Children of six and up want a robot that looks armoured, moves at their command and can be posed like an action figure. We need a remote control toy humanoid robot: it drives forwards and backwards, turns, seems to stride, lights its visor, talks and listens. Head, arms and hands are posed by hand. Commands come by Bluetooth from a separate handset or a phone.

We sell online, mostly as gifts. The robot travels singly by courier, and a snapped part, loose hand or dead battery on the first day comes back at our expense. It will be dropped, twisted and pulled, on hard floors and short rugs, indoors. Hair and small fingers must stay out of the drive. Parents charge it with a USB-C lead (plug body up to 12.4 × 6.5 mm) and can change the battery with a screwdriver. EN 71-1 and EN IEC 62115 apply.

It is a cheap to middling toy, so cost matters in every part. The maker has moulding presses and a tool room, and buys in stampings, castings, turned and wire parts, springs, rubber, plating, printing and assembled electronics.

| Need | Target or limit |
|---|---|
| Yearly volume | 100,000 |
| Height | 300 mm |
| Width, any arm pose | at most 240 mm |
| Depth, arms down | at most 140 mm |
| Mass | at most 600 g |
| Supply | 3.7 V, rechargeable |
| Play per charge | 1 h at 2.5 W average |
| Speed, hard floor | at least 0.15 m/s |
| Accessory in a raised hand | 20 g |
| Push on hand or foot | 20 N |
| Twist of head, forearm, hand | 1, 1 and 0.34 N m |
| Pull on the head, 10 s | 90 N, nothing comes off |
| Courier drop, boxed | 0.8 m |

## Design

**What the brief asks of the structure**

A hand ends about 110 mm below the shoulder's axis, so 20 N on it is 2.2 N m there. A 20 N push on a toe, 91 mm below the knee, is 1.8 N m at the knee. These moments, not the robot's 5 N weight, size the joints. At 100,000 a year, nearly every shaped part can pay for a mould.

**Moving without having to balance**

1. *Wheels in the boots.* True walking means standing on one foot. The boots' centres are 87 mm apart and each sole is 64 mm wide, so the inner edge of a sole lies 12 mm from the robot's middle. The body would have to shift that far at every step, which needs driven sideways joints as well as driven hips. One motor working both legs through a crank is cheaper, but can't steer. I put one motor in each boot and keep both feet down.

2. *Thighs that swing as parallelograms.* The hips are free. When one boot runs ahead, its thigh swings, up to 10° each way, and the feet part by up to 18 mm. A POM link, 10.7 mm behind the hip and knee pivots, keeps the sole flat and the torso upright. Without it the shin could fold. A rocker in the pelvis sends one leg back as the other goes forward. Its arms are leaves that give if a thigh is forced to its stop.
   - Toe push: 1,820 N mm / 10.7 mm = 170 N in the link. Its H section should buckle near 700 N, an estimate to be tested.
   - At the hip stop: 20 N × 52 mm / 10.7 mm = 97 N between a 3 mm steel rod and a slot in the thigh.

**A drive that fits in a boot**

3. *Reduction.* A 130-size motor on 3.7 V gives about 0.45 mN m at 6,200 rpm. Three 10:36 stages make 46.7:1.
   - Speed: 6,200 / 46.7 = 133 rpm; on 26 mm tyres that is 0.18 m/s.
   - Torque: 0.00045 × 46.7 × 0.75 = 0.016 N m an axle, or 2.4 N of push from both boots.
   - Need: about 0.5 N on a rug (a tenth of the weight) and 0.3 N to start.
   
   Two stages would run at 0.65 m/s with under a third of the push: too fast for a tall toy, with little push in hand on a rug.

4. *Gears and case.* The teeth are module 0.5, in POM, on 11.6 mm centres. The two compound gears of a boot are alike and turn on 2 mm steel pins. A 40-tooth middle wheel would run into the axle. The ABS case places axle, gear pins and motor in one moulding; its lid carries the other ends of axle and pins and covers the gears.

5. *Staying upright.* Axle and idler roller are 61 mm apart. With the centre of mass an estimated 130 mm up and 17.5 mm ahead of the axle line, the robot rears at 9.8 × 17.5 / 130 = 1.3 m/s². Firmware ramps starts over 0.3 s, which is 0.6 m/s². A skid under each heel, 0.5 mm off the floor, catches it if it rears anyway.

**Joints that a child poses and forces**

6. *Shoulders click.* A sprung POM detent rides on an 18-point star, so the arm stops every 20°. The spring presses with 3.4 N/mm × 4 mm = 14 N; on the star's flanks that holds 14 × 0.59 × 10 mm = 0.08 N m. A level arm with 20 g in the hand needs about 0.045 N m. A plain friction joint would have to hold that by squeeze alone and would fade with wear.

7. *Neck, elbows and wrists rub.* They carry little moment about their own axes, so a squeezed O-ring is enough. Each is a flanged peg trapped between two shell halves, with a lug that ends its travel. Snap-in balls would be cheaper, but a 90 N pull could draw them out.

8. *Bearing the sideways push.* The shoulder peg's two bearings are about 9 mm apart, so 2.2 N m puts some 240 N on the inner one. A 1.2 mm rib props it against the nearest screw tube.

**Shells that survive the courier**

9. *ABS halves, 1.5 mm thick.* Blow moulding would be light but gives no bosses, ribs or bearings inside. Torso, head and arms part front from rear, so that everything can be laid in. Legs and boots part side from side, because their axles run across. Webs are 0.9 mm and most ribs 1.1 or 1.2 mm at the parting. Draft thickens the deepest to about 1.8 mm at the wall, so their roots must be thinned to limit sink marks.

10. *Exceptions.* The ear rings are PP, so their horns bend. Lens, light ring and chest triangle are PC. The chest plate is plated ABS. Axles, hip shaft and link rod are hardened steel wire.

**Power, sound and leads**

11. *One 14500 lithium cell.* It weighs 21 g; two AA cells would weigh about twice that and give only 3 V. It lies behind a door in the back with a captive screw. The charging port has 13 × 7.2 mm free round it.

12. *Placing the rest.* Speaker and main board share the back half. The antenna is in the rear of the helmet, far from speaker and cell. Leads to the head run through the hollow neck, and the motor leads pass close to the hip and knee axes. The two motor plugs differ in pitch, so left and right can't be swapped. The visor's plug still has the right motor's pitch and must get its own.

**Making**

- Injection moulding: shells, trim, gears, pegs, links, wheels and tyres; the microphone boot in silicone.
- Cold-formed, knurled and hardened wire: axles, hip shaft, link rod.
- Coiled wire: detent and rocker springs.
- Assembled boards: main board and visor board.
- Bought: motors, cell, speaker, microphone, antenna, switch, capacitors, cell connector, foam pad, O-rings, pins, clips and 2.6 mm thread-forming screws.

**Assembly and service**

1. Load each gear case, close it and press on the wheels.
2. Close the thighs round their links, the shins round the thighs, and the boots round shin, drive and idler.
3. Close hands, shoulders and forearms into arms; build the head round the neck peg.
4. Fit speaker, clamp and board to the torso's rear half, and chest trim and microphone to its front half.
5. Lay hip frame and loaded detents in the front half, hang the legs, clip them and cement the thigh plates over the clips.
6. Lay in arms and head, plug in the leads with the back lying open, and close it with six screws.
7. Fit cell and door, then test.

For service the back comes off past the legs. The hip clips are under cemented plates, so a leg isn't meant to be changed.

**Check against the brief**

- Volume: met; moulds, formed wire and assembled boards all suit 100,000 a year.
- Height: met, 300 mm.
- Width: met, 196 mm as packed, about 212 mm with forearms and hands turned fully out, of 240 mm.
- Depth: met, 118 mm at full stride, of 140 mm.
- Mass: met on paper. The budget is 460 g; a piece-by-piece estimate comes nearer 530 g. To be weighed.
- Supply and play time: 3.7 V is met, the hour isn't shown. 3.7 V × 0.8 Ah / 2.5 W = 1.2 h counts the whole charge, but the 3.3 V regulator gives out sooner, and an aged cell will fall short. The usable charge must be worked out, or a larger cell fitted.
- Speed: 0.18 m/s by calculation; to be tested on a loaded motor.
- Accessory: met at the shoulder, 0.08 N m against 0.045; finger grip to be tested.
- Push on a hand: to be tested. At the end of the shoulder's swing the peg's lug puts 2,200 / 6.9 = 320 N on a 2 × 4.1 mm rib edge, or 39 MPa, which leaves ABS almost no margin. This is the weakest spot: rib edge and lug must become wider.
- Push on a foot: to be tested, with the link and hip stop loads above.
- Twists: to be tested; 1 N m puts about 100 N on the neck's lug.
- Pull on the head: to be tested. The neck's stem sees only 90 N / 65 mm² = 1.4 MPa; the helmet's jaw, which bears on the peg's wings, is the doubt, and its bending has to be worked out.
- Courier drop: to be tested. The 1.5 mm walls are thin for a toy, a trade for mass that stays open: the box isn't in the model yet, and bare drops in play may call for thicker walls.
- Charging plug: met, 13 × 7.2 mm free for 12.4 × 6.5 mm.
- Fingers and hair: the sole leaves about 3.5 mm open at a tyre, too narrow for a finger. Hair can wind into the 0.2 mm between wheel and gear case, which needs a guard.
- Turning and rugs: to be tested; sideways scrub and the pile's drag on soles 2 mm up must be set against the 2.4 N of push.
- EN 71-1 and EN IEC 62115: to be tested.
- Cost: not costed.

design.py (build123d, millimetres) builds the pieces and their assembly, and ends with product, the parts list, where each made piece names the folder of its shop programs. Its other words: bodies: what moves as one, the first standing still; joins: how the copies of a body hold; joints: a tree, each at 0 in the pose drawn; stops: copies that meet at the end of a range; loops: pins that close a linkage; couples: gears, screws, belts and cables; followers: pushed along until they touch; rolls: how it runs on the floor; springs: their two ends; cables: drawn only; order: each copy with the way it comes from, and how far; show: about six seconds of the product at work; along: threaded on before the wire is fixed; in_place: wound, tied or threaded where it sits; yearly: how many are made in a year; spec: the ratings, loads, sizes and flows of such a product; aside: pushed off its place meanwhile; drives: what moves each axis; tools: tool points with their payload. Part 1 of 4:

FILE: design.py
"""Remote control toy humanoid: moulded shells, a geared motor in each boot, thighs that swing as parallelograms, head and arms set by hand.

Every shell is drawn lying in its mould: parting at z = 0, outside toward +z, y up the robot. Its form is a pair of solids,
the skin that the cavity leaves free and the hollow that the core fills.
"""
import math
from functools import cache

from build123d import *


WALL = 1.5  # shells of head, torso and limbs
DRAFT = 2.5  # outer walls at the parting, degrees
WEB, RIB, RIB_DRAFT = 0.9, 1.1, 0.6
CONE = 0.04  # slope of a peg's shoulders, which is their draft
PLAY = 0.2  # between moulded pieces that move
PRESS, KNURL = 0.04, 0.15  # interference on a plain shaft; every pressed seat also has a straight knurl that stands so far proud and is not drawn

# Skeleton
KNEE_Z, THIGH, HIP_X, BOOT_X = 100, 53, 31.5, 43.7
STRIDE, SWING = 8, 10  # each thigh's angle as it stands, and at its stops
SPLAY = 0.0875  # the legs' seams lean out by 5 degrees
BOOT_TOP = 43
KNEE_X = HIP_X + SPLAY * THIGH
HIP_Z = KNEE_Z + THIGH * math.cos(math.radians(STRIDE))
HIP_Y, SHOULDER_Y, HEAD_Y = -47.5, 20, 71  # above the middle of the torso
TORSO_Z = HIP_Z - HIP_Y
ARM_POSE, ARM_RANGE = 15, (-45, 135)  # forward of hanging
ELBOW, ELBOW_TILT, FOREARM = (68.5, -25.5), 14, 58
NECK_TURN, ELBOW_TURN, WRIST_TURN, FINGER_TURN = 45, 45, 90, 25

# Screwed joints: 2.6 mm thread-forming screws
PILOT, CLEAR, BOSS, WELL, TUBE = 2.1, 2.8, 5.2, 5.3, 7.5
SPIGOT, SEAT = 1.2, 2.8  # the boss enters its mate so far; the head bears so far from the parting

# Helmet: rows of (depth, outline from the crown down one side)
HELMET_RIM = [(0, 28), (19.5, 25.3), (26.4, 21), (30.8, 14.5), (30.8, -16), (25.8, -23), (18, -28.3)]
HELMET_FRONT = [(0, HELMET_RIM), (11, [(0, 26.6), (20, 24), (26.2, 19.8), (30.4, 13.9), (30.4, -15.3), (24.8, -22.4), (17, -28)]),
                (22, [(0, 22.2), (20.6, 20.5), (25.8, 16.9), (29.9, 12.2), (29.9, -13.6), (23.4, -21), (15.9, -27.6)]),
                (33, [(0, 12.4), (21.2, 12.2), (25.2, 10.3), (28.9, 8.2), (28.9, -11.4), (22.3, -19.3), (15.5, -27)])]
HELMET_REAR = [(0, HELMET_RIM), (10, [(0, 26.6), (18.8, 24), (25.5, 19.9), (29.8, 13.7), (29.8, -15.2), (24.8, -21.8), (17.2, -27)]),
               (19, [(0, 22.6), (16.4, 20.4), (22.4, 16.8), (26.2, 11.4), (26.2, -12.7), (21.8, -18.7), (15, -23.6)]),
               (27, [(0, 14.5), (11.5, 13.2), (15.8, 10.9), (18.5, 7.2), (18.5, -8), (15.2, -12.2), (10, -15.5)])]
FACE, CHIN = ((0, 17, 28.6), (0, 0.08, 1)), ((0, -20.4, 31.6), (0, -1.07, 1))  # facets: a point and the normal
CHEEK = ((29, -9.6, 30.7), (0.56, -0.59, 0.58))
CROWN, CROWN_TOP, CROWN_Z = [(10.5, 34), (13.3, 17), (9.8, 14)], [(8.2, 34), (9, 20)], 18
TEMPLE, MASK_Z = [(20.6, 34), (20.6, 22), (25.5, 12), (25.5, -12), (17.5, -25), (17.5, -34), (40, -34), (40, 34)], 14
VISOR_MOUTH = [(9, 12.7), (12.8, 15.4), (21, 15.4), (27.6, 10.1), (27.6, -8.9), (18.3, -14.6)]
VISOR_NOTCH = [(12.8, -14), (10.5, -17.7)]
LENS = [(10.8, 10.6), (13.5, 12.7), (20.3, 12.7), (25, 8.9), (25, -7.4), (18.3, -11.9)]
VISOR_Y, VISOR_FLOOR, BEZEL, BEZEL_RIM, LENS_Z = -0.5, 25.6, 1.2, 28.2, 29.6
RING_L, RING_H, RING_BAND, RING_Z = 42.4, 19.6, 2.2, (27.8, 29.9)
CHIN_SLOTS, RIVET, MASK_SEAM = (6.6, 8.9, 11.2), (24.2, 19.6, 16.5), (1.9, 3.1, 22)  # the seam beside the visor: from, to, and where it ends
HEAD_SCREWS = [(s * x, y, deep, 90 + s * tie) for x, y, deep, tie in ((13, 19.2, 21, 0), (16.2, -20.3, 22, -140)) for s in (1, -1)]  # x, y, depth of the pilot, way of the web to the wall
VISOR_POST, VISOR_BOARD, VISOR_BOARD_Z, VISOR_WINDOW = 9, (46, 25, 1), 20.4, (44, 21)
LEDS, LED_OVAL, LED_WINDOW = 16, (39, 16), (2.8, 1.6)  # they stand as far behind the ring as apart, in a white channel, so that it glows evenly
REFLECTOR = ((VISOR_WINDOW[1] - LED_OVAL[1]) / 2 - 0.1, VISOR_FLOOR + BEZEL - VISOR_BOARD_Z - 0.1, 1.2)  # that channel: half width, height and wall
ANTENNA, ANTENNA_Y = (25, 12, 0.2), 2  # film antenna inside the back of the helmet, far from speaker, cell and chrome
EAR_X, EAR_BASE, EAR_RING, EAR_CENTRE = 31.7, (33, 3), (28.5, 2.8), (18.5, 1.6)  # diameters and heights
EAR_STEM, EAR_INSIDE = 5.4, 28.5  # the square stem, and where its screw bears
HORN = [(3.5, 12), (7.6, 27), (8.7, 28), (9.8, 27), (10.5, 8)]

# Torso: rows of (x, outline) for the chest and (y, outline) for the belly
CHEST = [(0, [(-32, 0), (-32, 35), (-8, 35.8), (12, 34.7), (28, 31.2), (38, 19), (42, 0)]),
         (12, [(-32, 0), (-32, 35), (-8, 36), (12, 34.7), (27.8, 30.9), (37.6, 18.7), (41.5, 0)]),
         (24, [(-32, 0), (-32, 33.5), (-8, 34.2), (12, 33), (27, 28.8), (36.3, 17.3), (39.8, 0)]),
         (35, [(-32, 0), (-32, 29), (-8, 29.7), (11, 28.6), (25, 24.6), (33.5, 14.5), (36.4, 0)]),
         (46.3, [(-32, 0), (-32, 23), (-8, 23.8), (10, 22.8), (22, 18.6), (29, 10.5), (31, 0)])]
BACK = 0.64  # depth of the back against the chest
FLANK, RIB_EDGE = ((46.3, 6, 0), (1, 0.11, 0.05)), ((46.3, 2.6, 0), (0.57, -0.82, 0.05))
BREAST, RIB_FACET = ((0, 0, 35.2), (0, -0.25, 1)), ((22, 0, 35.2), (0.57, -0.25, 1))
BELLY = [(6, [(45.6, 0), (43.8, 14), (30, 24.5), (0, 30)]), (-14, [(39.3, 0), (37, 14.5), (23, 25), (0, 28.6)]),
         (-31, [(32.6, 0), (30, 15), (17, 23), (0, 25.6)]), (-41, [(27.5, 0), (25, 15.5), (14, 21.3), (0, 23)])]
WAIST = ((22.3, -37.2, 0), (0.55, -0.84, 0.04))
BELLY_PANEL = [(47, 2), (47, -1.2), (40.2, -3.4), (11, -39.6)]  # its top runs on round the flank
PELVIS_X, PELVIS = 22, [(-29, 0), (-29.5, 17), (-54.5, 16.6), (-59, 11), (-59.5, 0)]
CROTCH = [(0, [(19.6, -34), (9.8, -62)]), (16, [(19, -34), (8.8, -61.3)]), (20.6, [(15, -34), (8.5, -53)])]
BUCKLE = [(-41.6, [(10.4, 0), (9.7, 24), (8.8, 25)]), (-45, [(10.2, 0), (9.4, 25), (7.2, 27.3)]),
          (-54, [(8.6, 0), (7.8, 22.6), (5.9, 24.8)]), (-61.7, [(7.4, 0), (6.6, 16.5), (4.9, 18.3)])]
KEEL, KEEL_W = [(-6, 30), (-6, 38.8), (-29, 34), (-33, 30), (-43, 27), (-43, 18), (-30, 18)], 2.6  # the rib that runs down from the plate
COLLAR, SCOOP = [(22.5, 48), (19.5, 38), (10.5, 32.7)], [(22, 48), (17, 38.2), (9.5, 35.8)]
NECK_R, NECK_TOP, NECK_KEY, SHOULDER_DRUM = 15, 42.2, 9.3, 11
TORSO_RIB = 1.2  # the deep ribs that carry shoulders, detents and hips
NECK_WING = [(12.5, 5.5), (NECK_R, 4.3), (NECK_R, 2.5)]  # the peg's wings in the helmet, above the neck's top
VENTS = [(28.5, 35), (34, 33.2)]
CHEST_STRIPE, INSERT_SEAT = [(23, -0.8), (44.6, 6.4), (44.7, 3.1), (22, -13)], 0.6
PLATE_RIM, PLATE_RIM_Z = [(23.3, 29.2), (29.8, 20.5), (10.8, 0), (5.5, -29), (2.8, -32.5)], (31.6, 33.4, 36.6, 30.4, 28.6)
PLATE_FACE, PLATE_FOOT, PLATE_TOP = [(19, 25.4), (22.7, 20.5), (4.9, 2.8), (3.4, -28), (2, -30)], 24, 39.3
PLATE_STEM = ((0, -3, 39.3), (0, -0.23, 1))
PLATE_FIELD, PLATE_RIDGE, TRIANGLE = [(18.3, 24.6), (21.6, 20.5), (4.4, 3.7)], [(16.3, 22.8), (17, 21.5), (0.8, 5.2)], [(12.4, 20.2), (12.8, 19.5), (0.5, 8.2)]
PLATE_POSTS, PLATE_SEAT, TRIANGLE_Z, PLATE_INSIDE = [(19.3, 20.5), (-19.3, 20.5)], 29.6, 35.6, 37.1
PLATE_ROOM = [(PLATE_FOOT, [(22.8, 27.6), (27.8, 20.5), (9.6, 1.2)]), (32, [(22, 27), (26.8, 20.5), (9, 1.6)]), (PLATE_INSIDE, [(18.8, 24.9), (22.3, 20.5), (5, 3.2)])]
MIC_Y, MIC_D, MIC_H, MIC_BOOT, MIC_SOCKET, MIC_Z = 15.7, 6, 2.7, 7.6, 10.4, 33.6  # 6 mm electret capsule behind the pinhole
TORSO_SCREWS = [(s * x, y, deep, tie and 90 + s * (tie - 90)) for x, y, deep, tie in ((23, 32.6, 18.5, 90), (41.2, 6.6, 20, 10), (10.3, -36.5, 20, None)) for s in (1, -1)]
HATCH, HATCH_Z = [(29, 4), (29, -29.5), (27.5, -31)], 23.6
HUMP, HUMP_Z = [(17, 32.5), (28, 23), (28, 3.6), (19.6, 3.2), (14, -3.2), (9, -10.6)], 27  # it leaves 13 x 7.2 free round the USB socket
CELL_Y, CELL_Z, CELL_D, CELL_L = -21, 14.4, 14.5, 52  # 14500 cell with its protection
CELL_BAY = [(x * (CELL_L / 2 + 0.6), CELL_Y + y * (CELL_D / 2 + 0.25)) for x, y in ((-1, -1), (1, -1), (1, 1), (-1, 1))]
PLUG_WELL, PLUG_X, CELL_PLUG = [(-16, CELL_Y - 4.4), (20.6, CELL_Y - 4.4), (20.6, CELL_Y + 7), (-16, CELL_Y + 7)], 2, (7.8, 14, 4.2)  # the cell's plug lies under it
PLUG_Z = CELL_Z - CELL_D / 2 - CELL_PLUG[2] - PLAY
DOOR, DOOR_SCREW, DOOR_TAB, DOOR_SLIDE, FOAM = 1.6, -34, 16, 1.6, (24, 8, 3)
CAPTIVE = (12, 7, 1.9, 2.3)  # the door's screw: length, length and diameter of its waist, and the hole that its thread can't fall through
DOOR_EDGE = [(28.5, -12.3), (28.5, -29.3), (27.2, -30.6), (4.6, -30.6), (3.7, -36), (2, -37.6)]
SPEAKER_D, SPEAKER_RIM, SPEAKER_Y, SPEAKER_Z, CLAMP_BAR, GRILLE = 36, 1.2, 10.5, 24.3, 1.2, (-12, -8, -4, 0, 4, 8, 12)
BOARD, BOARD_CORNER, BOARD_Y, BOARD_Z, BOARD_HOLE = (54, 39, 1.2), 7, 8.5, 16.8, 23
SWITCH_AT, USB_AT, USB_MOUTH = (-21, -7.2), (21, -7.2), (9.8, 4.2, 0.8)  # opening for a USB-C receptacle
USB_SCREW, CHARGE_LED = (11.6, -7.9), (23, -0.4)  # a third screw of the board takes the plug's push; the pilot and charging light shows through a hole
SLIDE_BODY, SLIDE_LEVER, SLIDE_TRAVEL = (8.6, 4.4, 4.5), (2, 1.5, 4), 2  # slide switch
SLIDE_HOLES = [(-4.1, 1.5), (-2, 0.9), (0, 0.9), (2, 0.9), (4.1, 1.5)]  # its legs in the board: place and hole
PLUGS = {"cell": (-2.4, -13.4, 180, 2), "left motor": (17.2, -9.6, 180, 1.5), "right motor": (8.25, -15.4, 0, 1.25), "speaker": (24, -9.2, 270, 1),
         "visor": (-22.2, 9.2, 90, 1.25), "microphone": (23, 9.4, 270, 2), "antenna": (6, 16.4, 0, 0)}  # on the main board: x, y, turn, pitch; no two are alike

# Swivels of neck, elbows and wrists: journal radius, O-ring bore, and the level of the rib that squeezes the ring
CORD, SQUEEZE, SWIVEL_RIB, FLANGE, STEM_WALL, LUG, LUG_STOP = 1.5, 0.25, 1.9, 2.5, 2.4, 6, 2.4
NECK_SWIVEL, ELBOW_SWIVEL, WRIST_SWIVEL = (9, 11, 36.4), (10.5, 14, -8.5), (5.5, 6, -FOREARM + 5.5)

# Shoulder peg and its detent
STAR_X, STAR_W, STAR_R, NOTCHES, NOTCH, NOSE = 31.5, 4, 11, 18, 1.3, 1.2
PEG_R, PEG_SQUARE, PEG_LUG, ARM_X, PEG_END = 6, 10, 7, 46.9, 55
BEARING_PROP = (128, 7.6)  # angle and length of the rib from a screw's tube to the peg's inner bearing
DETENT_Y, DETENT_SPRING = 1.7, (0.6, 4.2, 8, 15.5, 11.5)  # wire, outside, active coils, free and fitted length
# Plunger, spring and case go in as one loaded unit: a DIN 6799 clip on the stem (groove, outside, thickness) holds the spring until the star does
DETENT_HEAD, DETENT_STEM, DETENT_CLIP, DETENT_LIFT = 4.4, 2.7, (1.9, 4.5, 0.5), 0.4
DETENT_CASE, DETENT_TOP, DETENT_FLOOR, DETENT_SPIGOT = 7, 3.5, 1.2, (4.8, 1.3)
DETENT_FOOT = -DETENT_SPRING[4] - DETENT_FLOOR
DETENT_GROOVE = DETENT_FOOT - DETENT_SPIGOT[1] - DETENT_LIFT - DETENT_CLIP[2] - 0.05

# Shoulder armour: rows of (x, outline)
ARMOUR = [(ARM_X, [(-16.2, 0), (-15.7, 19), (-8.5, 21.6), (6.4, 20.4), (14, 13.5), (16.4, 0)]),
          (62, [(-16.4, 0), (-15.9, 18), (-8.5, 20.6), (5, 19.2), (12, 12.5), (14.4, 0)]),
          (77, [(-16.7, 0), (-16.3, 15), (-8.5, 17.4), (1.6, 16.1), (7.6, 11), (9.8, 0)]),
          (91, [(-16.9, 0), (-16.7, 7.5), (-10, 9.3), (-4.4, 8.8), (-0.4, 5.8), (1, 0)])]
ARMOUR_FACETS = [((ARM_X, -6, 0), (-1, 0.2, 0.05)), ((81, -17.4, 0), (0.76, -0.65, 0.05)), ((91, -4.4, 0), (0.87, 0.5, 0.05))]
ARMOUR_PANEL, ARMOUR_HEM = [(55, 8), (55, -4), (77.4, -8.3), (83.7, -1), (70, 6)], [(53.2, -12), (50.6, -14.6), (77, -14.6), (75.5, -12.2)]
ARMOUR_LUG, ARMOUR_SLOT = [(49, 9), (49.6, 13.7), (53, 13.7), (53, 9)], (3, 13.4, 5.5, 1)  # the slot under the tip: from, to, half width, depth
ARMOUR_TIP = [(75.5, -14.6), (79.6, -18.6), (84, -13.4), (80, -10.5)]
CAP = [(-3, [(54, 11), (54, -11), (85.9, -10), (85.9, 10)]), (20, [(54.8, 9.8), (54.8, -9.8), (82.6, -8.6), (82.6, 8.6)])]
CAP_TOP, CAP_PEGS = [((54, 0, 16.9), (-0.02, 0, 1)), ((70, 0, 17.2), (0.15, 0, 1)), ((54, 9, 16.5), (0.03, 0.7, 1)), ((54, -9, 16.5), (0.03, -0.7, 1))], [(68, 10.5), (77, 6.8)]
CAP_PANEL = [(59, 5.5), (59, -5.5), (79, -5.5), (81, -3.6), (81, 3.6), (79, 5.5)]
SHOULDER_SCREWS = [(61.5, 3, 16.5, None), (79, -6, 13.5, None)]

# Forearm: rows of (y, inner x, outer x, depth) below the elbow
FOREARM_ROWS = [(5, -16, 17, 14), (-13, -18.2, 18.4, 16.3), (-29, -17.8, 17.6, 16.6), (-45, -15.4, 14.8, 14.7), (-FOREARM, -11.2, 11.4, 11.8)]
FOREARM_TOP = ((0, -1.2, 0), (-0.15, 1, 0.04))
GAUNTLET = [(-9.5, 9), (-10.4, -20), (1.3, -27.3), (0.2, -64), (30, -64), (30, 9)]
ELBOW_PAD = [(-2.4, [(-1, 0), (0, 12.5), (10, 12.5), (16.8, 8.3), (19.8, 0)]), (-9, [(-5.5, 0), (-3.6, 18.2), (10.4, 19.1), (19.6, 11.8), (23.2, 0)]),
             (-19, [(-5.5, 0), (-4, 18.9), (9.3, 19.8), (20.6, 12.3), (24.6, 0)]), (-27.5, [(-1, 0), (0, 15), (10, 15.4), (19.4, 10), (23.8, 0)]),
             (-34.5, [(1, 0), (2, 11), (9, 10.5), (14, 6.8), (16.6, 0)])]
BADGE_AT, BADGE_TILT, BADGE = (15.7, -44), -12, (17, 8)  # the forearm's insert: length, width
FOREARM_SCREWS = [(0, -21, 15.5, None), (-1, -40, 13.5, None)]

# Claw, in the forearm's coordinates
PALM = [(-11.6, -60.3), (5.2, -60.3), (3.8, -80), (-4.6, -77), (-5.7, -71.5), (-7.8, -68.3), (-12.2, -65.6)]
THUMB = [(-11, -60.8), (-18, -61.6), (-22.4, -65.2), (-24.2, -71.4), (-21.8, -72), (-19.6, -67.5), (-15.5, -65.5), (-11, -65.2)]
HAND_BACK = [(4, -61.2), (8, -62), (8.2, -69), (6.2, -83.4), (2.8, -83)]
FINGER = [(-1.5, -77), (-7.3, -81.2), (-13.2, -83.2), (-19, -81.6), (-19.6, -84), (-13.3, -86.8), (-1.8, -83.4)]
KNUCKLE, KNUCKLE_R, HAND_Z, FINGER_Z, FINGER_TIP = (-2.3, -79), 4.8, 6.2, 3.2, 5
FINGER_RING, FINGER_ROOM = (2, 1, 0.75), 3.35  # O-ring that brakes the finger: bore, cord, and its height as squeezed; half the room between the halves
PALM_PIN, HAND_RIBS, THUMB_SEAM = (-8.2, -63.4), (-65, -68.5, -72, -75.5, -79), -12.4
FINGER_TAIL, PIN_D, HAND_PIN_L = (55, 8, 2.4), 2, 10  # angle, length and width of the finger's stop

# Thigh: rows of (y, front x, rear x, depth) below the hip
THIGH_ROWS = [(11.5, -9.5, 9.5, 15), (3.5, -15.3, 15.3, 16.6), (-8, -18.5, 18.3, 17), (-25, -20, 19.3, 16.4), (-THIGH - 1, -17.8, 14.8, 14.6)]
HAMSTRING_Y, KNEE_SHELF = -46.2, -4.2  # the thigh's cut-away edge behind the knee and a shelf of the shin before it stop the knee just past the hip's swing
THIGH_TOP = {False: ((0, 10.6, 0), (0, 1, 0.26)), True: ((0, 10.6, 0), (0, 1, 0.42))}  # outer and inner half
THIGH_BLEND, GUARD_FLAT = 2.5, [(-24, -40), (-19.9, -40), (-18, -46), (-16.8, -56), (-24, -56)]  # the thigh gives way behind the knee guard
HIP_NOTCH, HIP_FACE = [(-25, 16), (-25, -11.5), (-16.5, -11.5), (-8.5, -15.4), (25, -15.4), (25, 16)], 8.9  # low behind, so that the back comes off past the legs
THIGH_SCREW, THIGH_SEAT, THIGH_PLATE_H = (-11.5, -38.5, 12.5, 180), 15.7, 4.8
THIGH_PLATE, THIGH_PEGS = [(7.6, 5.8), (11.5, 1.2), (10.6, -15.5), (3, -23)], [(-4.5, -11), (4.5, -11)]
LINK_X, ROCKER_X, ROCKER_ARM, SHAFT_D, ROD_D, CLIP_Z = 10.7, 10.4, 24.6, 4, 3, 16.5  # link behind and rocker ahead of the hip
LINK_PLANE, LINK_T, LINK_W = 28.9, 7, (4.2, 6)  # from the robot's middle; thickness; width at the eyes and between them
EYE_D, EYE_LEAD, ROD_POINT, PIVOT_PLAY = 5.6, 0.6, (1, 2), 0.12  # the rod's point (tip and length) finds the countersunk eye inside the closed thigh
ROCKER_LEAF = [(2.5, 3.3), (4.6, 2.2), (6.5, 1.9), (12, 1.6), (18, 1.2), (23.5, 0.9)]  # each arm is a leaf that gives until a forced thigh meets its stop
LEAD_Y = -6.3  # the motor lead crosses the hip just under the shaft
HIP_PLATE, HIP_WINDOW = [(9, 9.3), (14.6, 3.8), (14.6, -3.8), (9, -9.3)], [(8.3, 7.8), (13.7, 2.9), (13.7, -2.9), (8.3, -7.8)]
HIP_PLATE_X, BALL, ROCKER_POST, HIP_HUB = 17.6, 4, 5.4, 6.4
SHAFT_L, ROD_L, KNEE_PIN_L, KNEE_PIN_END, CLIP = 99.4, 70, 20, 16.3, (3.2, 7, 0.6)  # DIN 6799 clip: groove, outside, thickness
ROCKER_TAIL, ROCKER_SPRING = 14, (0.5, 4.5, 20, 17, 23)  # wire, outside, active coils, free and fitted length
SPRING_POST = HIP_Y + ROCKER_TAIL + ROCKER_SPRING[4] + 1.3

# Shin: rows of (y, front x, rear x, depth) below the knee
SHIN_ROWS = [(-8.3, -19, 18, 17), (-15.5, -21.2, 21.3, 20.2), (-28, -22.6, 24.5, 23.6), (-44, -22.3, 25.5, 25.3), (BOOT_TOP - KNEE_Z, -20.8, 24.8, 24.4)]
KNEE_TUB = [(8, [(-29, 0), (-28.4, 11.5), (-12, 19.9), (16, 19), (17.2, 0)]), (-6.5, [(-25.4, 0), (-24.8, 9.3), (-10.5, 19.4), (15.5, 18.4), (16.7, 0)]),
            (-16.5, [(-22.2, 0), (-21.6, 6), (-7, 13), (12, 12), (13, 0)])]
KNEE_TOP = ((0, 4.4, 0), (0.05, 1, 0.02))
GUARD = [(13, [(-27.8, 0), (-27.2, 7.3), (-24.8, 8), (-24.4, 0)]), (6.3, [(-30.6, 0), (-29.8, 11), (-26.8, 12.4), (-26.3, 0)]),
         (-17, [(-23.6, 0), (-23, 6.2), (-20.6, 7), (-20.2, 0)])]
GUARD_RIB = [(11, [(-29.8, 0), (-29.4, 3.6), (-27.4, 4.6), (-27, 0)]), (6.6, [(-32, 0), (-31.5, 5.4), (-29, 6.5), (-28.6, 0)]),
             (-12, [(-26.2, 0), (-25.9, 2.2), (-24, 3), (-23.6, 0)])]
KNEE_DISC = [(0, -3), (12.4, -3), (12, 20.3), (10.4, 20.7), (9.8, 20.3), (7, 21.6), (5.2, 21.7), (5, 22.2), (0, 22.4)]  # radius, height
KNEE_GAP, KNEE_JOURNAL = 16.7, 9.2  # half the room for the thigh, and its bearing
KNEE_ROOM = [(13.5, 14), (13.5, 0), (5, -7.8)]  # half of that room's outline: it narrows under the knee disc, where the shin's flank falls in
SHIN_SCREWS = [(0, 0, 20.4, None), (-13, -16.5, 14, 180)]
ANKLE_NECK = (-12, 17, 16)  # the shin's foot, trapped in the boot: front, rear, half width
LEAD_GRIP = (-7, 36.1, 1.8)  # a rib of each boot half pinches the motor lead: place and hole

# Boot: outlines from toe to heel as (x, half width)
SOLE_Y, BAND_Y = 2, 9
SOLE = [(-61.5, 0), (-59.8, 13.8), (-52.5, 24), (-37, 29.6), (-15, 31.6), (8, 31.8), (27.2, 30.3), (34.7, 20.5), (35.6, 0)]
SKID, SKID_W = [(30.6, SOLE_Y + 0.6), (33, 0.5), (34.4, 0.5), (35, SOLE_Y + 0.6)], 9  # under the heel, it catches the robot when it rears
BAND_TOP = ((-58, 16, 0), (-0.16, 1, 0.04))
TOE_CAP = [(6, [(-58.6, 0), (-57, 12.6), (-50, 21.8), (-37, 26.7), (-20, 28.2), (-7, 22), (-3, 0)]),
           (19, [(-57.4, 0), (-55.8, 12.3), (-49, 21.2), (-36.5, 26), (-20, 27.5), (-7, 21.5), (-3, 0)]),
           (29, [(-52.4, 0), (-51, 10.8), (-45, 18.5), (-34.5, 23), (-20, 24.4), (-7, 19.5), (-3, 0)]),
           (40, [(-38, 0), (-37, 6.5), (-33.5, 11.5), (-27, 15), (-18, 16.5), (-8, 13), (-5, 0)])]
INSTEP = ((-52, 29.5, 0), (-0.27, 1, 0.1))
ANKLE = [(6.5, [(-34, 0), (-30, 16), (-17, 27), (5, 29.3), (25, 28), (32.1, 19), (33, 0)]),
         (25, [(-31, 0), (-27, 15.5), (-15, 26.2), (5, 28.9), (24.6, 27.4), (31.5, 18.5), (32.5, 0)]),
         (BOOT_TOP - 0.05, [(-22, 0), (-19, 13.5), (-10, 23.3), (4, 27), (17.5, 23.6), (24.6, 14.5), (26.8, 0)])]
TONGUE = [(-52.5, 0), (-51, 6), (-46, 10), (-38, 11.3), (-22.5, 11.4), (-22, 0)]
TONGUE_ROOM = [(-51, 0), (-50, 6), (-45, 9.4), (-27, 10), (-26.5, 0)]  # the wall follows it inside
TOE_TAB = [(SOLE_Y + 0.3, [(-63.6, 0), (-62.8, 8.5), (-55, 9.3), (-54.6, 0)]), (17.5, [(-61.6, 0), (-59.4, 13), (-52, 13.8), (-51.5, 0)]),
           (19.3, [(-58.6, 0), (-56.8, 12), (-52, 12.6), (-51.5, 0)])]
ANKLE_AT, ANKLE_RING, ANKLE_DISC = (6, 17), (14.2, 33.3), (10.2, 31.4)  # radius, height
BOOT_SCREWS = [(-55.2, 11.6, 14.5, 165), (-13.5, 34.5, 21, None), (23, 32.5, 21, 15)]
STRAP_AT, STRAP_TILT = (-29, 43), 52
STRAP = [(-24, [(31.2, 6.9), (31.2, -10.8)]), (-4.6, [(24.6, 6.5), (24.6, -5.2)]), (-0.6, [(20, 6.4), (20, -4.6)])]
STRAP_PLATE, STRAP_FIELD = [(17.5, 8.4), (19.3, 6), (19.3, -5.5), (16, -8.6)], [(16.8, 5.6), (16.8, -4.6), (14.8, -6.6)]
STRAP_GEM, GEM_H, GEM_AT, GEM_TURN = [(-7.4, -3.1), (7.4, -4.6), (7.4, 4.6), (-7.4, 3.1)], 1.3, (-1.6, -0.5), 7
WING_FIELD, WING_FRAME = [(-9.5, -3.9), (9.4, -6.5), (9.4, 6.5), (-9.5, 3.9)], 0.5
STRAP_PEG = (6, 4, 9.5)
STRAP_CATCH = (27.6, -2.8, -18.5, -13)  # a window in each wing, under the insert, clicks over a lug of the boot: inner face, middle, from, to

# Foot drive
MODULE, PINION_TEETH, WHEEL_TEETH, SHIFT = 0.5, 10, 36, 0.3
CENTRES = MODULE * (PINION_TEETH + WHEEL_TEETH) / 2 + 0.1
RATIO = (WHEEL_TEETH / PINION_TEETH) ** 3
AXLE_X, TYRE_D, TYRE_W, RIM_D, WHEEL_Z = 17.5, 26, 6, 21, 17.4
AXLE_D, AXLE_END, GEAR_HUB = 3, 2.6, (5.6, 3.3)  # over their knurls the axle's ends still pass the output gear's bore and both bearings
TRAIN_TILT, LID_Z, LID, CHAMBER, GEAR_W, PINION_W, LAYER, END_PLAY = 10, -15.2, 1.5, 10.2, 2.6, 3.6, 3.3, 0.3
MOUNTS, MOUNT_D, MOUNT_Z = [(-50.5, 1.8), (-10, 18)], 7.6, 20  # from the axle
CASE = [(9.9, -11.2), (11.4, -5), (11.4, 5), (5, 11.4), (-5.5, 13.5), (-5.3, 20), (-8, 22.7), (-12.2, 22.7), (-17, 16.4), (-45, 17), (-47, 7.6), (-53, 6), (-55.2, 3.4),
        (-55.2, 0), (-52.8, -2.7), (-46.5, -3.4), (-16, -8.9), (-15.7, -11.2)]
CASE_WALL, CRADLE, BEARING_PAD = 1.3, 10, 0.5
MOTOR_D, MOTOR_FLATS, MOTOR_L, MOTOR_BOSS, MOTOR_SHAFT_D, MOTOR_SHAFT, MOTOR_TAG = 20.1, 15.1, 25, 6.1, 2, 9, 6.6  # 130-size can
MOTOR_Z = LID_Z + CHAMBER + LID
IDLER_X, IDLER_D, IDLER_W, IDLER_PIN_L, GEAR_PIN_L = -43.5, 12, 12, 20, 12
AXLE_L = 2 * (WHEEL_Z + TYRE_W)


def both(side):
    """An outline that is symmetric about x = 0, from its right side."""
    return [*side, *((-x, y) for x, y in reversed(side) if x)]


def oval(u0, u1, depth, full=2.7):
    """Half of a full oval that stands on the parting from u0 to u1."""
    turns = [math.radians(a) for a in (14, 42, 70, 90, 110, 138, 166)]
    return [(u1, 0), *(((u0 + u1) / 2 + (u1 - u0) / 2 * math.copysign(abs(math.cos(t)) ** (2 / full), math.cos(t)), depth * math.sin(t) ** (2 / full)) for t in turns), (u0, 0)]


def normals(points):
    """The inward normal of each side of a closed outline."""
    sides = list(zip(points, [*points[1:], points[0]]))
    way = math.copysign(1, sum(a[0] * b[1] - b[0] * a[1] for a, b in sides))
    return [(way * (a[1] - b[1]) / math.dist(a, b), way * (b[0] - a[0]) / math.dist(a, b)) for a, b in sides]


def inset(points, gap):
    """A closed outline with its sides moved inward, all by one gap or each by its own."""
    ways, gaps, out = normals(points), gap if isinstance(gap, list) else [gap] * len(points), []
    for i, (u, v) in enumerate(points):
        mean, skew = (Vector(*ways[i]) + Vector(*ways[i - 1])) / 2, (Vector(*ways[i]) - Vector(*ways[i - 1])) / 2
        move = mean * ((gaps[i] + gaps[i - 1]) / 2 / mean.dot(mean)) + skew * ((gaps[i] - gaps[i - 1]) / 2 / (skew.dot(skew) + 0.02))
        out.append((u + move.X, v + move.Y))
    return out


def outline(points, corners=None, rise=None):
    """A closed wire: straight between neighbouring corners, curved through the points between. rise: the way in which curves leave the first and the last point."""
    points, count = [Vector(p) for p in points], len(points)
    corners, edges = list(range(count)) if corners is None else sorted(c % count for c in corners), []
    for a, b in zip(corners, [*corners[1:], corners[0] + count]):
        run = [points[i % count] for i in range(a, b + 1)]
        if len(run) == 2:
            edges.append(Edge.make_line(*run))
            continue
        start = rise[0] * (run[1] - run[0]).length if rise and a == 0 else (run[1] * 4 - run[0] * 3 - run[2]) / 2
        end = -rise[1] * (run[-1] - run[-2]).length if rise and b == count - 1 else (run[-1] * 3 - run[-2] * 4 + run[-3]) / 2
        edges.append(Edge.make_spline(run, [start, end], parameters=list(range(len(run))), scale=False))
    return Wire(edges)


def hull(rows, along, wall=0.0, corners=None, ruled=False, lean=0.0, open_ends=(), end_draft=DRAFT):
    """A loft through rows of (place, outline). Along "x" or "y" the outlines stand on the parting and the ends take draft; along "z" they are closed contours.
    With wall it is the room inside (or, if negative, a skin above) and runs on past the parting and the open ends. lean: the parting's slope along y."""
    places, shapes, way = [h for h, _ in rows], [list(p) for _, p in rows], math.copysign(1, rows[-1][0] - rows[0][0])
    slope, last = math.tan(math.radians(DRAFT)), len(rows) - 1
    if wall:
        for k, (_, points) in enumerate(rows):
            (h0, p0), (h1, p1), count = rows[max(k - 1, 0)], rows[min(k + 1, last)], len(points)
            drift = [sum(n[c] * (p1[j][c] - p0[j][c]) for c in (0, 1) for j in (i, (i + 1) % count)) / 2 / (h1 - h0) for i, n in enumerate(normals(points))]
            gaps = [wall * math.hypot(1, d) for d in drift]
            shapes[k] = inset(points, gaps if along == "z" else [*gaps[:-1], 0])
            for i in (0, -1) if along != "z" else ():
                shapes[k][i] = (shapes[k][i][0], -float(wall > 0))
        for k, near, inward in ((0, 1, way), (last, last - 1, -way)):
            step = -float(wall > 0) if (along == "z" and k == 0) or k in [e % len(rows) for e in open_ends] else wall
            share = step / abs(places[near] - places[k])
            shapes[k] = [(a[0] + (b[0] - a[0]) * share, a[1] + (b[1] - a[1]) * share) for a, b in zip(shapes[k], shapes[near])]
            places[k] += inward * step
    wires = []
    for k, (h, points) in enumerate(zip(places, shapes)):
        tilt = 0 if along == "z" else way * math.tan(math.radians(end_draft)) * ((k == 0) - (k == last))

        def spot(u, v, h=h, tilt=tilt):
            x, y, z = {"x": (h + tilt * v, u, v), "y": (u, h + tilt * v, v), "z": (u, v, h)}[along]
            return Vector(x, y, z + lean * y)

        toward = math.copysign(slope, points[-1][0] - points[0][0])
        wires.append(outline([spot(*p) for p in points], corners, along != "z" and [spot(s * toward, 1) - spot(0, 0) for s in (1, -1)]))
    return Solid.make_loft(wires, ruled)


def trim(shape, wall, *facets):
    """The shape less all that lies beyond each facet (a point, the outward normal), which wall moves inward."""
    for point, normal in facets:
        shape = shape.split(Plane(Vector(point) - Vector(normal).normalized() * wall, z_dir=normal), Keep.BOTTOM)
    return shape


def paired(facet):
    """A facet and its mirror image."""
    return facet, tuple((-x, y, z) for x, y, z in facet)


def pad(points, z0, z1, draft=1.0, at=None, corners=None):
    """A prism that narrows toward +z by draft (widens, if negative), with its outline true at z = at."""
    at = z0 if at is None else at
    return Solid.make_loft([outline([(*p, z) for p in inset(points, (z - at) * math.tan(math.radians(draft)))], corners) for z in (z0, z1)], True)


def box(x0, x1, y0, y1):
    """The outline of a rectangle."""
    return [(x0, y0), (x1, y0), (x1, y1), (x0, y1)]


def rib(x0, x1, y0, y1, tip=-3.0, root=42.0):
    """A rib that stands from a shell's wall toward the parting."""
    return pad(box(x0, x1, y0, y1), tip, root, -RIB_DRAFT, max(tip, 0))


def post(x, y, d, z0, z1, draft=0.0):
    """A round post or pin of diameter d at z0 that narrows toward z1 by draft (widens, if negative)."""
    plane, end = Plane((x, y, z0), z_dir=(0, 0, z1 - z0)), d / 2 - abs(z1 - z0) * math.tan(math.radians(draft))
    return Solid.make_cone(d / 2, end, abs(z1 - z0), plane) if draft else Solid.make_cylinder(d / 2, abs(z1 - z0), plane)


def pilot(x, y, z0, z1):
    """The hole for a thread-forming screw that enters at z0."""
    return post(x, y, PILOT + 0.08, z0 - math.copysign(0.5, z1 - z0), z1, RIB_DRAFT)


def turned(profile, axis="z", half=False):
    """A body of revolution from a profile of (radius, place along the axis); half: only what lies above the parting."""
    points = [{"x": (h, r, 0), "y": (-r, h, 0), "z": (r, 0, h)}[axis] for r, h in profile]
    return Solid.revolve(Face(outline(points)), 180 if half else 360, {"x": Axis.X, "y": Axis.Y, "z": Axis.Z}[axis])


def barrel(r, h0, h1, axis="z", half=False):
    """A plain cylinder about an axis."""
    return turned([(0, h0), (r, h0), (r, h1), (0, h1)], axis, half)


def twin(*halves):
    """Solids that stand on the parting, and their mirror images below it."""
    return [*halves, *(half.mirror(Plane.XY) for half in halves)]


def square(side):
    """The outline of a square about the origin."""
    return box(-side / 2, side / 2, -side / 2, side / 2)


def raised(body, points, height, at, draft=3.0):
    """A panel that stands on a body, with its outline true at z = at."""
    return body(-height) & pad(points, -6, 45, draft, at)


def sunk(body, points, depth, at, floor=2.0, draft=3.0):
    """What a recessed panel takes from a body."""
    return pad(points, floor, 45, -draft, at) - body(depth)


def shell(form, mirrored=False):
    """The moulding that is left between a skin and its hollow."""
    skin, hollow = form
    with BuildPart() as piece:
        add(skin)
        add(hollow, mode=Mode.SUBTRACT)
    return mirror(piece.part, Plane.YZ) if mirrored else piece.part


def screwed(skin, hollow, screws, heads, lean=0.0):
    """A half shell's form with its screwed joints: wells for the heads in one half, and bosses that enter its tubes in the other."""
    spots = [(x, y, lean * y, deep) for x, y, deep, _ in screws]
    with BuildPart() as outside:
        add(skin)
        if heads:
            add([post(x, y, WELL, z + SEAT, 45, -0.8) for x, y, z, _ in spots], mode=Mode.SUBTRACT)
        else:
            add([post(x, y, BOSS - 0.2, z + 1, z - SPIGOT, 2) for x, y, z, _ in spots])
    with BuildPart() as inside:
        add(hollow)
        add([post(x, y, TUBE if heads else BOSS, z - 3, 45, -RIB_DRAFT) for x, y, z, _ in spots], mode=Mode.SUBTRACT)
        for x, y, _, tie in screws:
            if tie is not None:
                add(Pos(x, y) * Rot(0, 0, tie) * rib(0, 10, -WEB / 2, WEB / 2, -6), mode=Mode.SUBTRACT)
        if heads:
            add([post(x, y, BOSS, z + SPIGOT, z - 2, -3) for x, y, z, _ in spots])
        add([post(x, y, CLEAR, z - 2, z + SEAT + 0.5) if heads else pilot(x, y, z - SPIGOT, z + deep) for x, y, z, deep in spots])
    return outside.part, inside.part


def swivel_peg(swivel, way, half):
    """The end of a peg along y: a neck for the O-ring, a flange, and a lug toward +x. way: the side of the rib on which the flange lies."""
    r, bore, level = swivel
    near, far, end = (level + way * h for h in (-SWIVEL_RIB / 2, SWIVEL_RIB / 2 + PLAY, SWIVEL_RIB / 2 + PLAY + FLANGE))
    cone = way * (r - bore / 2) * CONE
    peg = turned([(0, near - 1.5 * way), (r, near - 1.5 * way), (r, near - cone), (bore / 2, near - 0.03 * way), (bore / 2, far), (r, far + cone), (r, end), (0, end + way * r * CONE)], "y", half)
    return peg + pad(box(r - 1.3, r + 2.5, far + cone, end), 0 if half else -LUG / 2, LUG / 2, 0)


def swivel_seat(swivel, way, turn, reach):
    """In a half shell: the rib that squeezes the O-ring, and the stop that the lug meets."""
    r, bore, level = swivel
    seat = rib(-reach, reach, level - SWIVEL_RIB / 2, level + SWIVEL_RIB / 2) - barrel(bore / 2 + CORD - SQUEEZE, level - 3, level + 3, "y")
    c, s = math.cos(math.radians(turn)), math.sin(math.radians(turn))
    x, z = (r + 1.5) * c - LUG / 2 * s, (r + 1.5) * s + LUG / 2 * c
    y0, y1 = sorted((level, level + way * (SWIVEL_RIB / 2 + PLAY + FLANGE)))
    if turn == 90:
        return [seat, rib(x - LUG_STOP, x, y0, y1, r + 0.2)]
    return [seat, trim(rib(x - LUG_STOP / 2, x + LUG_STOP / 2, y0, y1, z - 1), 0, ((x, 0, z), (s, 0, -c)))]


# Outer bodies. Each gives the room inside it when called with a wall.

@cache
def helmet(front, wall=0.0):
    body = hull([(z, both(side)) for z, side in (HELMET_FRONT if front else HELMET_REAR)], "z", wall, (1, 3, 4, 6, 7, 9, 10, 12))
    return trim(body, wall, FACE, CHIN, *paired(CHEEK)) if front else body


@cache
def chest(front, wall=0.0):
    rows = [(x, [(y, z * (1 if front else BACK)) for y, z in points]) for x, points in CHEST]
    body = hull([*((-x, points) for x, points in rows[:0:-1]), *rows], "x", wall, (0, 1, -1))
    return trim(body, wall, *paired(FLANK), *paired(RIB_EDGE), *((BREAST, *paired(RIB_FACET)) if front else ()))


@cache
def belly(front, wall=0.0):
    rows = [(y, both([(x, z * (1 if front else BACK)) for x, z in side])) for y, side in BELLY]
    return trim(hull(rows, "y", wall, (0, 1, -2, -1)), wall, *paired(WAIST), ((0, 1 + 2 * max(wall, 0), 0), (0, 1, 0.05)))


def hips(front, wall=0.0):
    barrel_rows = [(x, PELVIS) for x in (-PELVIS_X, PELVIS_X)]
    bodies = [hull(barrel_rows, "x", wall, ruled=True), hull([(z, both(side)) for z, side in CROTCH[:3 if front else 2]], "z", wall, ruled=True)]
    return bodies + [hull([(y, both(side)) for y, side in BUCKLE], "y", wall, ruled=True)] * front


@cache
def armour(wall=0.0):
    return trim(hull(ARMOUR, "x", wall, (0, 1, 2, -1)), wall, *ARMOUR_FACETS)


@cache
def forearm(wall=0.0):
    return trim(hull([(y, oval(*size)) for y, *size in FOREARM_ROWS], "y", wall, (0, -1)), wall, FOREARM_TOP)


def elbow_pad(wall=0.0):
    return trim(hull(ELBOW_PAD, "y", wall, (0, 1, 2, -1), ruled=True), wall + 0.9, FOREARM_TOP)


def leaning(inner):
    return SPLAY if inner else -SPLAY


def on_thigh(*rows):
    """The thigh plate, or a room that follows it, from rows of (height above its leaning seat, gap inside its outline)."""
    return Solid.make_loft([outline([(x, y, THIGH_SEAT + h - SPLAY * y) for x, y in inset(both(THIGH_PLATE), gap)]) for h, gap in rows], True)


def thigh(inner, wall=0.0):
    rows = [(y, [(a, 0), (a + 1.1, z / 2), (a + 4, z - 1.2), ((a + b) / 2, z), (b - 4, z - 1.2), (b - 1.1, z / 2), (b, 0)]) for y, a, b, z in THIGH_ROWS]
    return trim(hull(rows, "y", wall, (0, 2, 4, 6), lean=leaning(inner), open_ends=[-1]), wall, THIGH_TOP[inner])


def shin(inner, wall=0.0):
    lean = leaning(inner)
    calf = hull([(y, oval(*size, 2.5)) for y, *size in SHIN_ROWS], "y", wall, (0, -1), lean=lean, end_draft=0.7)
    return [calf, trim(hull(KNEE_TUB, "y", wall, ruled=True, lean=lean, open_ends=[0]), -2 * wall, KNEE_TOP)]


@cache
def toe_cap(wall=0.0):
    return trim(hull(TOE_CAP, "y", wall, (0, -1)), wall, INSTEP)


@cache
def ankle(wall=0.0):
    return hull(ANKLE, "y", wall, (0, -1), end_draft=0.7)


def tongue(gap=0.0):
    plan = [(x - gap, z + gap * bool(z)) for x, z in TONGUE]
    return toe_cap(-1.5 - gap) & hull([(25, [(x - 1.5, z * 1.2) for x, z in plan]), (45, [(x + 1, z * 0.85) for x, z in plan])], "y", corners=(0, 4, 5), ruled=True)


def welt(top, step, wall=0.0):
    """A band round the boot, from the sole up to top, that stands step inside the sole's outline."""
    rows = [(y, inset(SOLE, [gap] * (len(SOLE) - 1) + [0])) for y, gap in ((SOLE_Y + (0.4 if step and not wall else 0), step), (top, step + (top - SOLE_Y) / 25))]
    return hull([(y, [(p[0][0], 0), *p[1:-1], (p[-1][0], 0)]) for y, p in rows], "y", wall, (0, -1), ruled=True, end_draft=0.7)


ELBOW_PLACE = Pos(*ELBOW) * Rot(0, 0, ELBOW_TILT)
STRAP_PLACE = Pos(*STRAP_AT) * Rot(0, 0, STRAP_TILT) * Location(Plane((0, 0, 0), x_dir=(0, 0, 1), z_dir=(0, 1, 0)))
BADGE_PLACE = Pos(*BADGE_AT) * Rot(0, 0, BADGE_TILT)
WING = [Vector(side[0][0], 0, z) for z, side in STRAP[:2]]
WING_TILT = math.degrees(math.atan2(WING[1].Z - WING[0].Z, WING[0].X - WING[1].X))
GEM_PLACES = [Pos(0, GEM_AT[1]) * Rot(0, 0, turn) * Pos((WING[0] + WING[1]) / 2) * Rot(0, WING_TILT, 0) * Pos(GEM_AT[0], 0, -0.2) * Rot(0, 0, s * GEM_TURN) for turn, s in ((0, -1), (180, 1))]


@cache
def helmet_skin(front):
    def body(wall):
        return helmet(front, wall)

    with BuildPart() as skin:
        add(body(0))
        add(raised(body, both(CROWN), 0.5, 26))
        if front:
            add(trim(raised(body, both(CROWN_TOP), 1, 16), 0, ((0, 24, CROWN_Z), (0, 0.3, 1))))
        for s in (1, -1):  # the shell stands a little proud behind the face mask
            add(trim(raised(body, [(s * x, y) for x, y in TEMPLE], 0.6, 10, 1), 0, ((0, 0, MASK_Z), (0, 0, 1))))
        add([trim(barrel(EAR_BASE[0] / 2 - 0.2, s * 27, s * 33, "x", True), 0, ((s * EAR_X, 0, 0), (s, 0, 0.011))) for s in (1, -1)])
        if front:
            add([pad(both(VISOR_MOUTH), VISOR_FLOOR, 36, -1.5, 30), pad(both(VISOR_NOTCH), LENS_Z, 36, -5)], mode=Mode.SUBTRACT)
            slots = [pad(box(s * x - 0.5, s * x + 0.5, -26.4, -22), 20, 36, -1, 26) for x in CHIN_SLOTS for s in (1, -1)]
            add([trim(slot, -0.6, (CHIN[0], tuple(-v for v in CHIN[1]))) for slot in slots], mode=Mode.SUBTRACT)
            add([sunk(body, [(s * RIVET[0] + 1.3 * math.cos(k * math.pi / 4), RIVET[1] + 1.3 * math.sin(k * math.pi / 4)) for k in range(8)], 0.4, RIVET[2], MASK_Z + 1) for s in (1, -1)], mode=Mode.SUBTRACT)
            add([sunk(body, box(s * 27, s * 34, *MASK_SEAM[:2]), 0.4, 28, MASK_SEAM[2], 1) for s in (1, -1)], mode=Mode.SUBTRACT)
    return skin.part


def door_slot(width, floor, draft):
    """An oval down from the hatch that follows the door's screw as the door slides."""
    with BuildPart() as slot:
        with BuildSketch(Plane.XY.offset(HATCH_Z)), Locations((0, DOOR_SCREW - DOOR_SLIDE / 2)):
            SlotCenterToCenter(DOOR_SLIDE, width, rotation=90)
        extrude(amount=floor - HATCH_Z, taper=draft)
    return slot.part


@cache
def torso_skin(front):
    def breast(wall):
        return chest(front, wall)

    with BuildPart() as skin:
        add(breast(0))
        add(raised(breast, both(COLLAR), 0.9, 20 if front else 14))
        add(pad(both(SCOOP), -1, 40, -2, 20), mode=Mode.SUBTRACT)
        add(turned([(0, 33), (NECK_R, 33), (NECK_R, NECK_TOP - 0.6), (NECK_SWIVEL[0], NECK_TOP), (0, NECK_TOP)], "y", True))
        add([sunk(breast, box(s * x - 1.3, s * x + 1.3, y, 46), 0.6, 14, 6) for x, y in VENTS for s in (1, -1)], mode=Mode.SUBTRACT)
        add([Pos(0, SHOULDER_Y) * turned([(0, s * 42), (SHOULDER_DRUM, s * 42), (SHOULDER_DRUM, s * (ARM_X - 0.6)), (PEG_R, s * (ARM_X - 0.3)), (0, s * (ARM_X - 0.3))], "x", True) for s in (1, -1)])
        add(belly(front))
        for body in hips(front):
            add(body)
        if front:
            add(raised(lambda wall: belly(True, wall), both(BELLY_PANEL), 0.7, 18) & (pad(both([(42, 0), (30, -45)]), 12, 45) + pad(box(-49, 49, -7, 3), -1, 45)))
            add(Solid.make_loft([outline([(s * (KEEL_W / 2 + (38 - z) * 0.02), y, z) for y, z in KEEL]) for s in (1, -1)], True))
        else:
            add(raised(lambda wall: belly(False, wall), both(BELLY_PANEL[:3]), 0.7, 18))
            add([pad(both(HATCH), 1, HATCH_Z, 1.5, HATCH_Z), door_slot(6.2, 9, -2), pad(both(HUMP), 9, HUMP_Z, 6, HUMP_Z)])
    return skin.part

@cache
def shoulder_skin():
    r, _, level = ELBOW_SWIVEL
    with BuildPart() as skin:
        add(armour())
        add([sunk(armour, ARMOUR_PANEL, 0.6, 19), sunk(armour, ARMOUR_HEM, 0.6, 18, 14)], mode=Mode.SUBTRACT)
        add([pad(ARMOUR_TIP, 0, 14.6, 3, 8), pad(ARMOUR_LUG, 0, 6.5, 4)])
        add(turned([(0, ARM_X - 0.2), (SHOULDER_DRUM - 1, ARM_X + 0.2), (SHOULDER_DRUM - 1, ARM_X + 4.5), (0, ARM_X + 4.5)], "x", True))
        add(ELBOW_PLACE * turned([(0, 16), (r + 1.6, 16), (r, 3), (r, level + SWIVEL_RIB), (0, level + SWIVEL_RIB)], "y", True))  # upper arm
        add(ELBOW_PLACE * swivel_peg(ELBOW_SWIVEL, -1, True))
    return skin.part


@cache
def forearm_skin():
    with BuildPart() as skin:
        add(forearm())
        add(trim(raised(forearm, GAUNTLET, 0.7, 15), 0, ((0, -FOREARM + 0.9, 0), (0, -1, 0.05)), (Vector(FOREARM_TOP[0]) - (0, 0.35, 0), FOREARM_TOP[1])))
        add(elbow_pad())
    return skin.part


@cache
def hand_skin():
    r, _, level = WRIST_SWIVEL
    with BuildPart() as skin:
        add([pad(PALM, 0, HAND_Z - 0.6, 3), pad(inset(PALM, 0.4), HAND_Z - 0.6, HAND_Z, 45), pad(THUMB, 0, 3.4, 4, corners=(0, 3, 4, 7)), pad(HAND_BACK, 0, HAND_Z + 0.8, 3)])
        add(pad(box(THUMB_SEAM - 0.8, THUMB_SEAM, -70, -58), 2.4, 5, -3), mode=Mode.SUBTRACT)
        add(Pos(*KNUCKLE) * turned([(0, 0), (KNUCKLE_R + 0.3, 0), (KNUCKLE_R, HAND_Z + 0.4), (3, HAND_Z + 0.6), (2.7, HAND_Z + 1.5), (0, HAND_Z + 1.7)]))
        add([pad(box(5, 9.2 + min(y + 69, 0) * 0.14, y - 1, y + 1), 0, 4.6, 4) for y in HAND_RIBS])
        add([turned([(0, PALM[0][1] - 1.2), (r, PALM[0][1] - 1), (r, level - SWIVEL_RIB), (0, level - SWIVEL_RIB)], "y", True), swivel_peg(WRIST_SWIVEL, 1, True)])
    return skin.part


@cache
def thigh_skin(inner):
    lean = leaning(inner)
    with BuildPart() as skin:
        add(thigh(inner))
        fillet(max(skin.faces(), key=lambda face: face.center().Y).edges().sort_by(Axis.X)[0], THIGH_BLEND)
        add(pad(GUARD_FLAT, -8, 20, -1, -lean * THIGH), mode=Mode.SUBTRACT)
        add(pad(box(5, 25, -70, HAMSTRING_Y), -8, 25, -1, 10), mode=Mode.SUBTRACT)
        lobe = [(-8.5, -44), (-7.2, -THIGH - 1), (-4.6, -THIGH - 5.6), (0, -THIGH - 7.3), (4.6, -THIGH - 5.6), (7.2, -THIGH - 1), (8.5, -44)]
        add(trim(pad(lobe, -8, KNEE_GAP - PLAY - lean * THIGH, 1, 10, (0, 1, 5, 6)), 0, ((0, 0, 0), (0, lean, -1))))
        if inner:
            add(pad(HIP_NOTCH, HIP_FACE, 25, -2), mode=Mode.SUBTRACT)
        else:
            add(on_thigh((-3, -0.25), (0, -0.1)))
            add(on_thigh((0, -0.1), (4, -0.3)), mode=Mode.SUBTRACT)
    return skin.part


@cache
def shin_skin(inner):
    with BuildPart() as skin:
        for body in shin(inner):
            add(body)
        add([hull(rows, "y", ruled=True, lean=leaning(inner)) for rows in (GUARD, GUARD_RIB)])
        add(trim(turned(KNEE_DISC), 0, ((0, 0, 0), (0, leaning(inner), -1))))
    return skin.part


@cache
def boot_skin():
    r, z = ANKLE_RING
    with BuildPart() as skin:
        add(welt(BAND_Y, 0))
        add(trim(welt(32, 1.1), 0, BAND_TOP))
        add(toe_cap())
        add(ankle())
        add(tongue())
        add(hull(TOE_TAB, "y", ruled=True))
        add(Pos(*ANKLE_AT) * turned([(0, 24), (r + 0.2, 24), (r, z - 1.6), (r - 1.8, z), (ANKLE_DISC[0] + 0.2, z), (ANKLE_DISC[0] + 0.1, ANKLE_DISC[1]), (0, ANKLE_DISC[1])]))
        add(Pos(*ANKLE_AT) * barrel(ANKLE_DISC[0] + 0.05, ANKLE_DISC[1], z + 1), mode=Mode.SUBTRACT)
    return skin.part


@cache
def plate_skin():
    top, rim = PLATE_TOP, both(PLATE_RIM)
    wires = [[(*p, PLATE_FOOT) for p in inset(rim, -0.4)], [(*p, z) for p, z in zip(rim, PLATE_RIM_Z + PLATE_RIM_Z[::-1])], [(*p, top) for p in both(PLATE_FACE)]]
    with BuildPart() as skin:
        add(trim(Solid.make_loft([outline(points) for points in wires], True), 0, PLATE_STEM))
        add(pad(both(PLATE_FIELD), top - 0.6, top + 1, -20, top), mode=Mode.SUBTRACT)
        add(pad(both(PLATE_RIDGE), top - 1, top + 0.7, 25, top - 0.6))
        add([pad(both(TRIANGLE), top - 3, top + 2, -3, top - 1), pad(box(-KEEL_W / 2 - 0.4, KEEL_W / 2 + 0.4, -40, KEEL[0][0] + 0.3), 22, 42, -1, 28)], mode=Mode.SUBTRACT)
    return skin.part


@cache
def strap_skin():
    with BuildPart() as skin:
        add(hull([(z, both([(x + WING_FRAME, y) for x, y in side])) for z, side in STRAP], "z", ruled=True))
        add(pad(both(STRAP_PLATE), STRAP[0][0], 0.4, 2, 0.4))
        add(pad(both(STRAP_FIELD), 0, 1, -20), mode=Mode.SUBTRACT)
        for edge, floor in ((WING_FIELD, 0.2), (inset(STRAP_GEM, -0.1), 0)):  # their upper ends run out along the pull
            pocket = Solid.make_loft([outline([(*p, floor + z) for p in inset(edge, gaps)]) for z, gaps in ((0, 0), (0.6, [-0.6, -0.3, -0.6, -2.1]))], True)
            add([place * pocket for place in GEM_PLACES], mode=Mode.SUBTRACT)
    return skin.part


def cap_skin(wall=0.0):
    return trim(hull(CAP, "z", wall, ruled=True), wall, *CAP_TOP)


# Shells

@cache
def helmet_form(front):
    r, floor = NECK_KEY, NECK_TOP - HEAD_Y
    wing = floor + NECK_WING[0][1] + 0.1
    with BuildPart() as hollow:
        add(helmet(front, WALL))
        for s in (1, -1):  # the wall follows the proud temples, the seats of the ears and the crown
            add(trim(helmet(front, WALL - 0.6) & pad(box(s * 26, s * 40, -14, 13), -6, 45, 1, 10), WALL, ((0, 0, MASK_Z), (0, 0, 1))))
            add(trim(barrel(EAR_BASE[0] / 2 - 0.2 - WALL, s * 24, s * 33, "x"), WALL + 0.1, ((s * EAR_X, 0, 0), (s, 0, 0.02))))
        add(helmet(front, WALL - 0.5) & pad(box(-8, 8, 18, 34), -6, 45, 1, 26))
        if front:
            add([pad(inset(both(VISOR_MOUTH), [-WALL - (side % 6 == 2) for side in range(12)]), VISOR_FLOOR - WALL, 36, -1.5, 30), pad(inset(both(VISOR_NOTCH), -WALL), LENS_Z - WALL, 36, -3, 30)], mode=Mode.SUBTRACT)
            add([post(x, VISOR_Y + y, 2.6, VISOR_BOARD_Z, VISOR_FLOOR, -2) for x in (-21, 21) for y in (-10.8, 10.8)], mode=Mode.SUBTRACT)  # seats of the visor board
            with BuildSketch(Plane.XY.offset(VISOR_FLOOR + 0.5)), Locations((0, VISOR_Y)):
                SlotOverall(*VISOR_WINDOW)
            extrude(amount=-3)
        add(rib(-16, 16, wing, wing + RIB) - barrel(r - 1.5, floor, floor + 9, "y"), mode=Mode.SUBTRACT)  # rests on the neck's wings, between the lower screws
        add([rib(*sorted((s * (EAR_INSIDE + 0.1), s * 31)), -4.5, 4.5) for s in (1, -1)], mode=Mode.SUBTRACT)
        add(pad(box(-r - 0.1, r + 0.1, floor - 2, floor + 3.5), -1, r + 0.1, RIB_DRAFT, r))
        add([pad(box(s * 27, s * 34, -EAR_STEM / 2 - 0.1, EAR_STEM / 2 + 0.1), -1, EAR_STEM / 2 + 0.1, 1, 2) for s in (1, -1)])
    return screwed(helmet_skin(front), hollow.part, HEAD_SCREWS, not front)


def stripe(*rows):
    """The insert on the left ribs, or its seat, from rows of (height above the facet, gaps round its outline)."""
    (x0, y0, z0), (a, b, _) = RIB_FACET
    return Solid.make_loft([outline([(x, y, z0 - a * (x - x0) - b * (y - y0) + h) for x, y in inset(CHEST_STRIPE, gaps)]) for h, gaps in rows], True)


def across(points, x0, x1):
    """A window along x, with draft, from an outline of (z, y) about the hip."""
    return Solid.extrude(Face(outline([(x0, HIP_Y + y + math.copysign(0.012, y) * (8.3 - abs(z)), z) for z, y in points])), (x1 - x0, 0, 0))
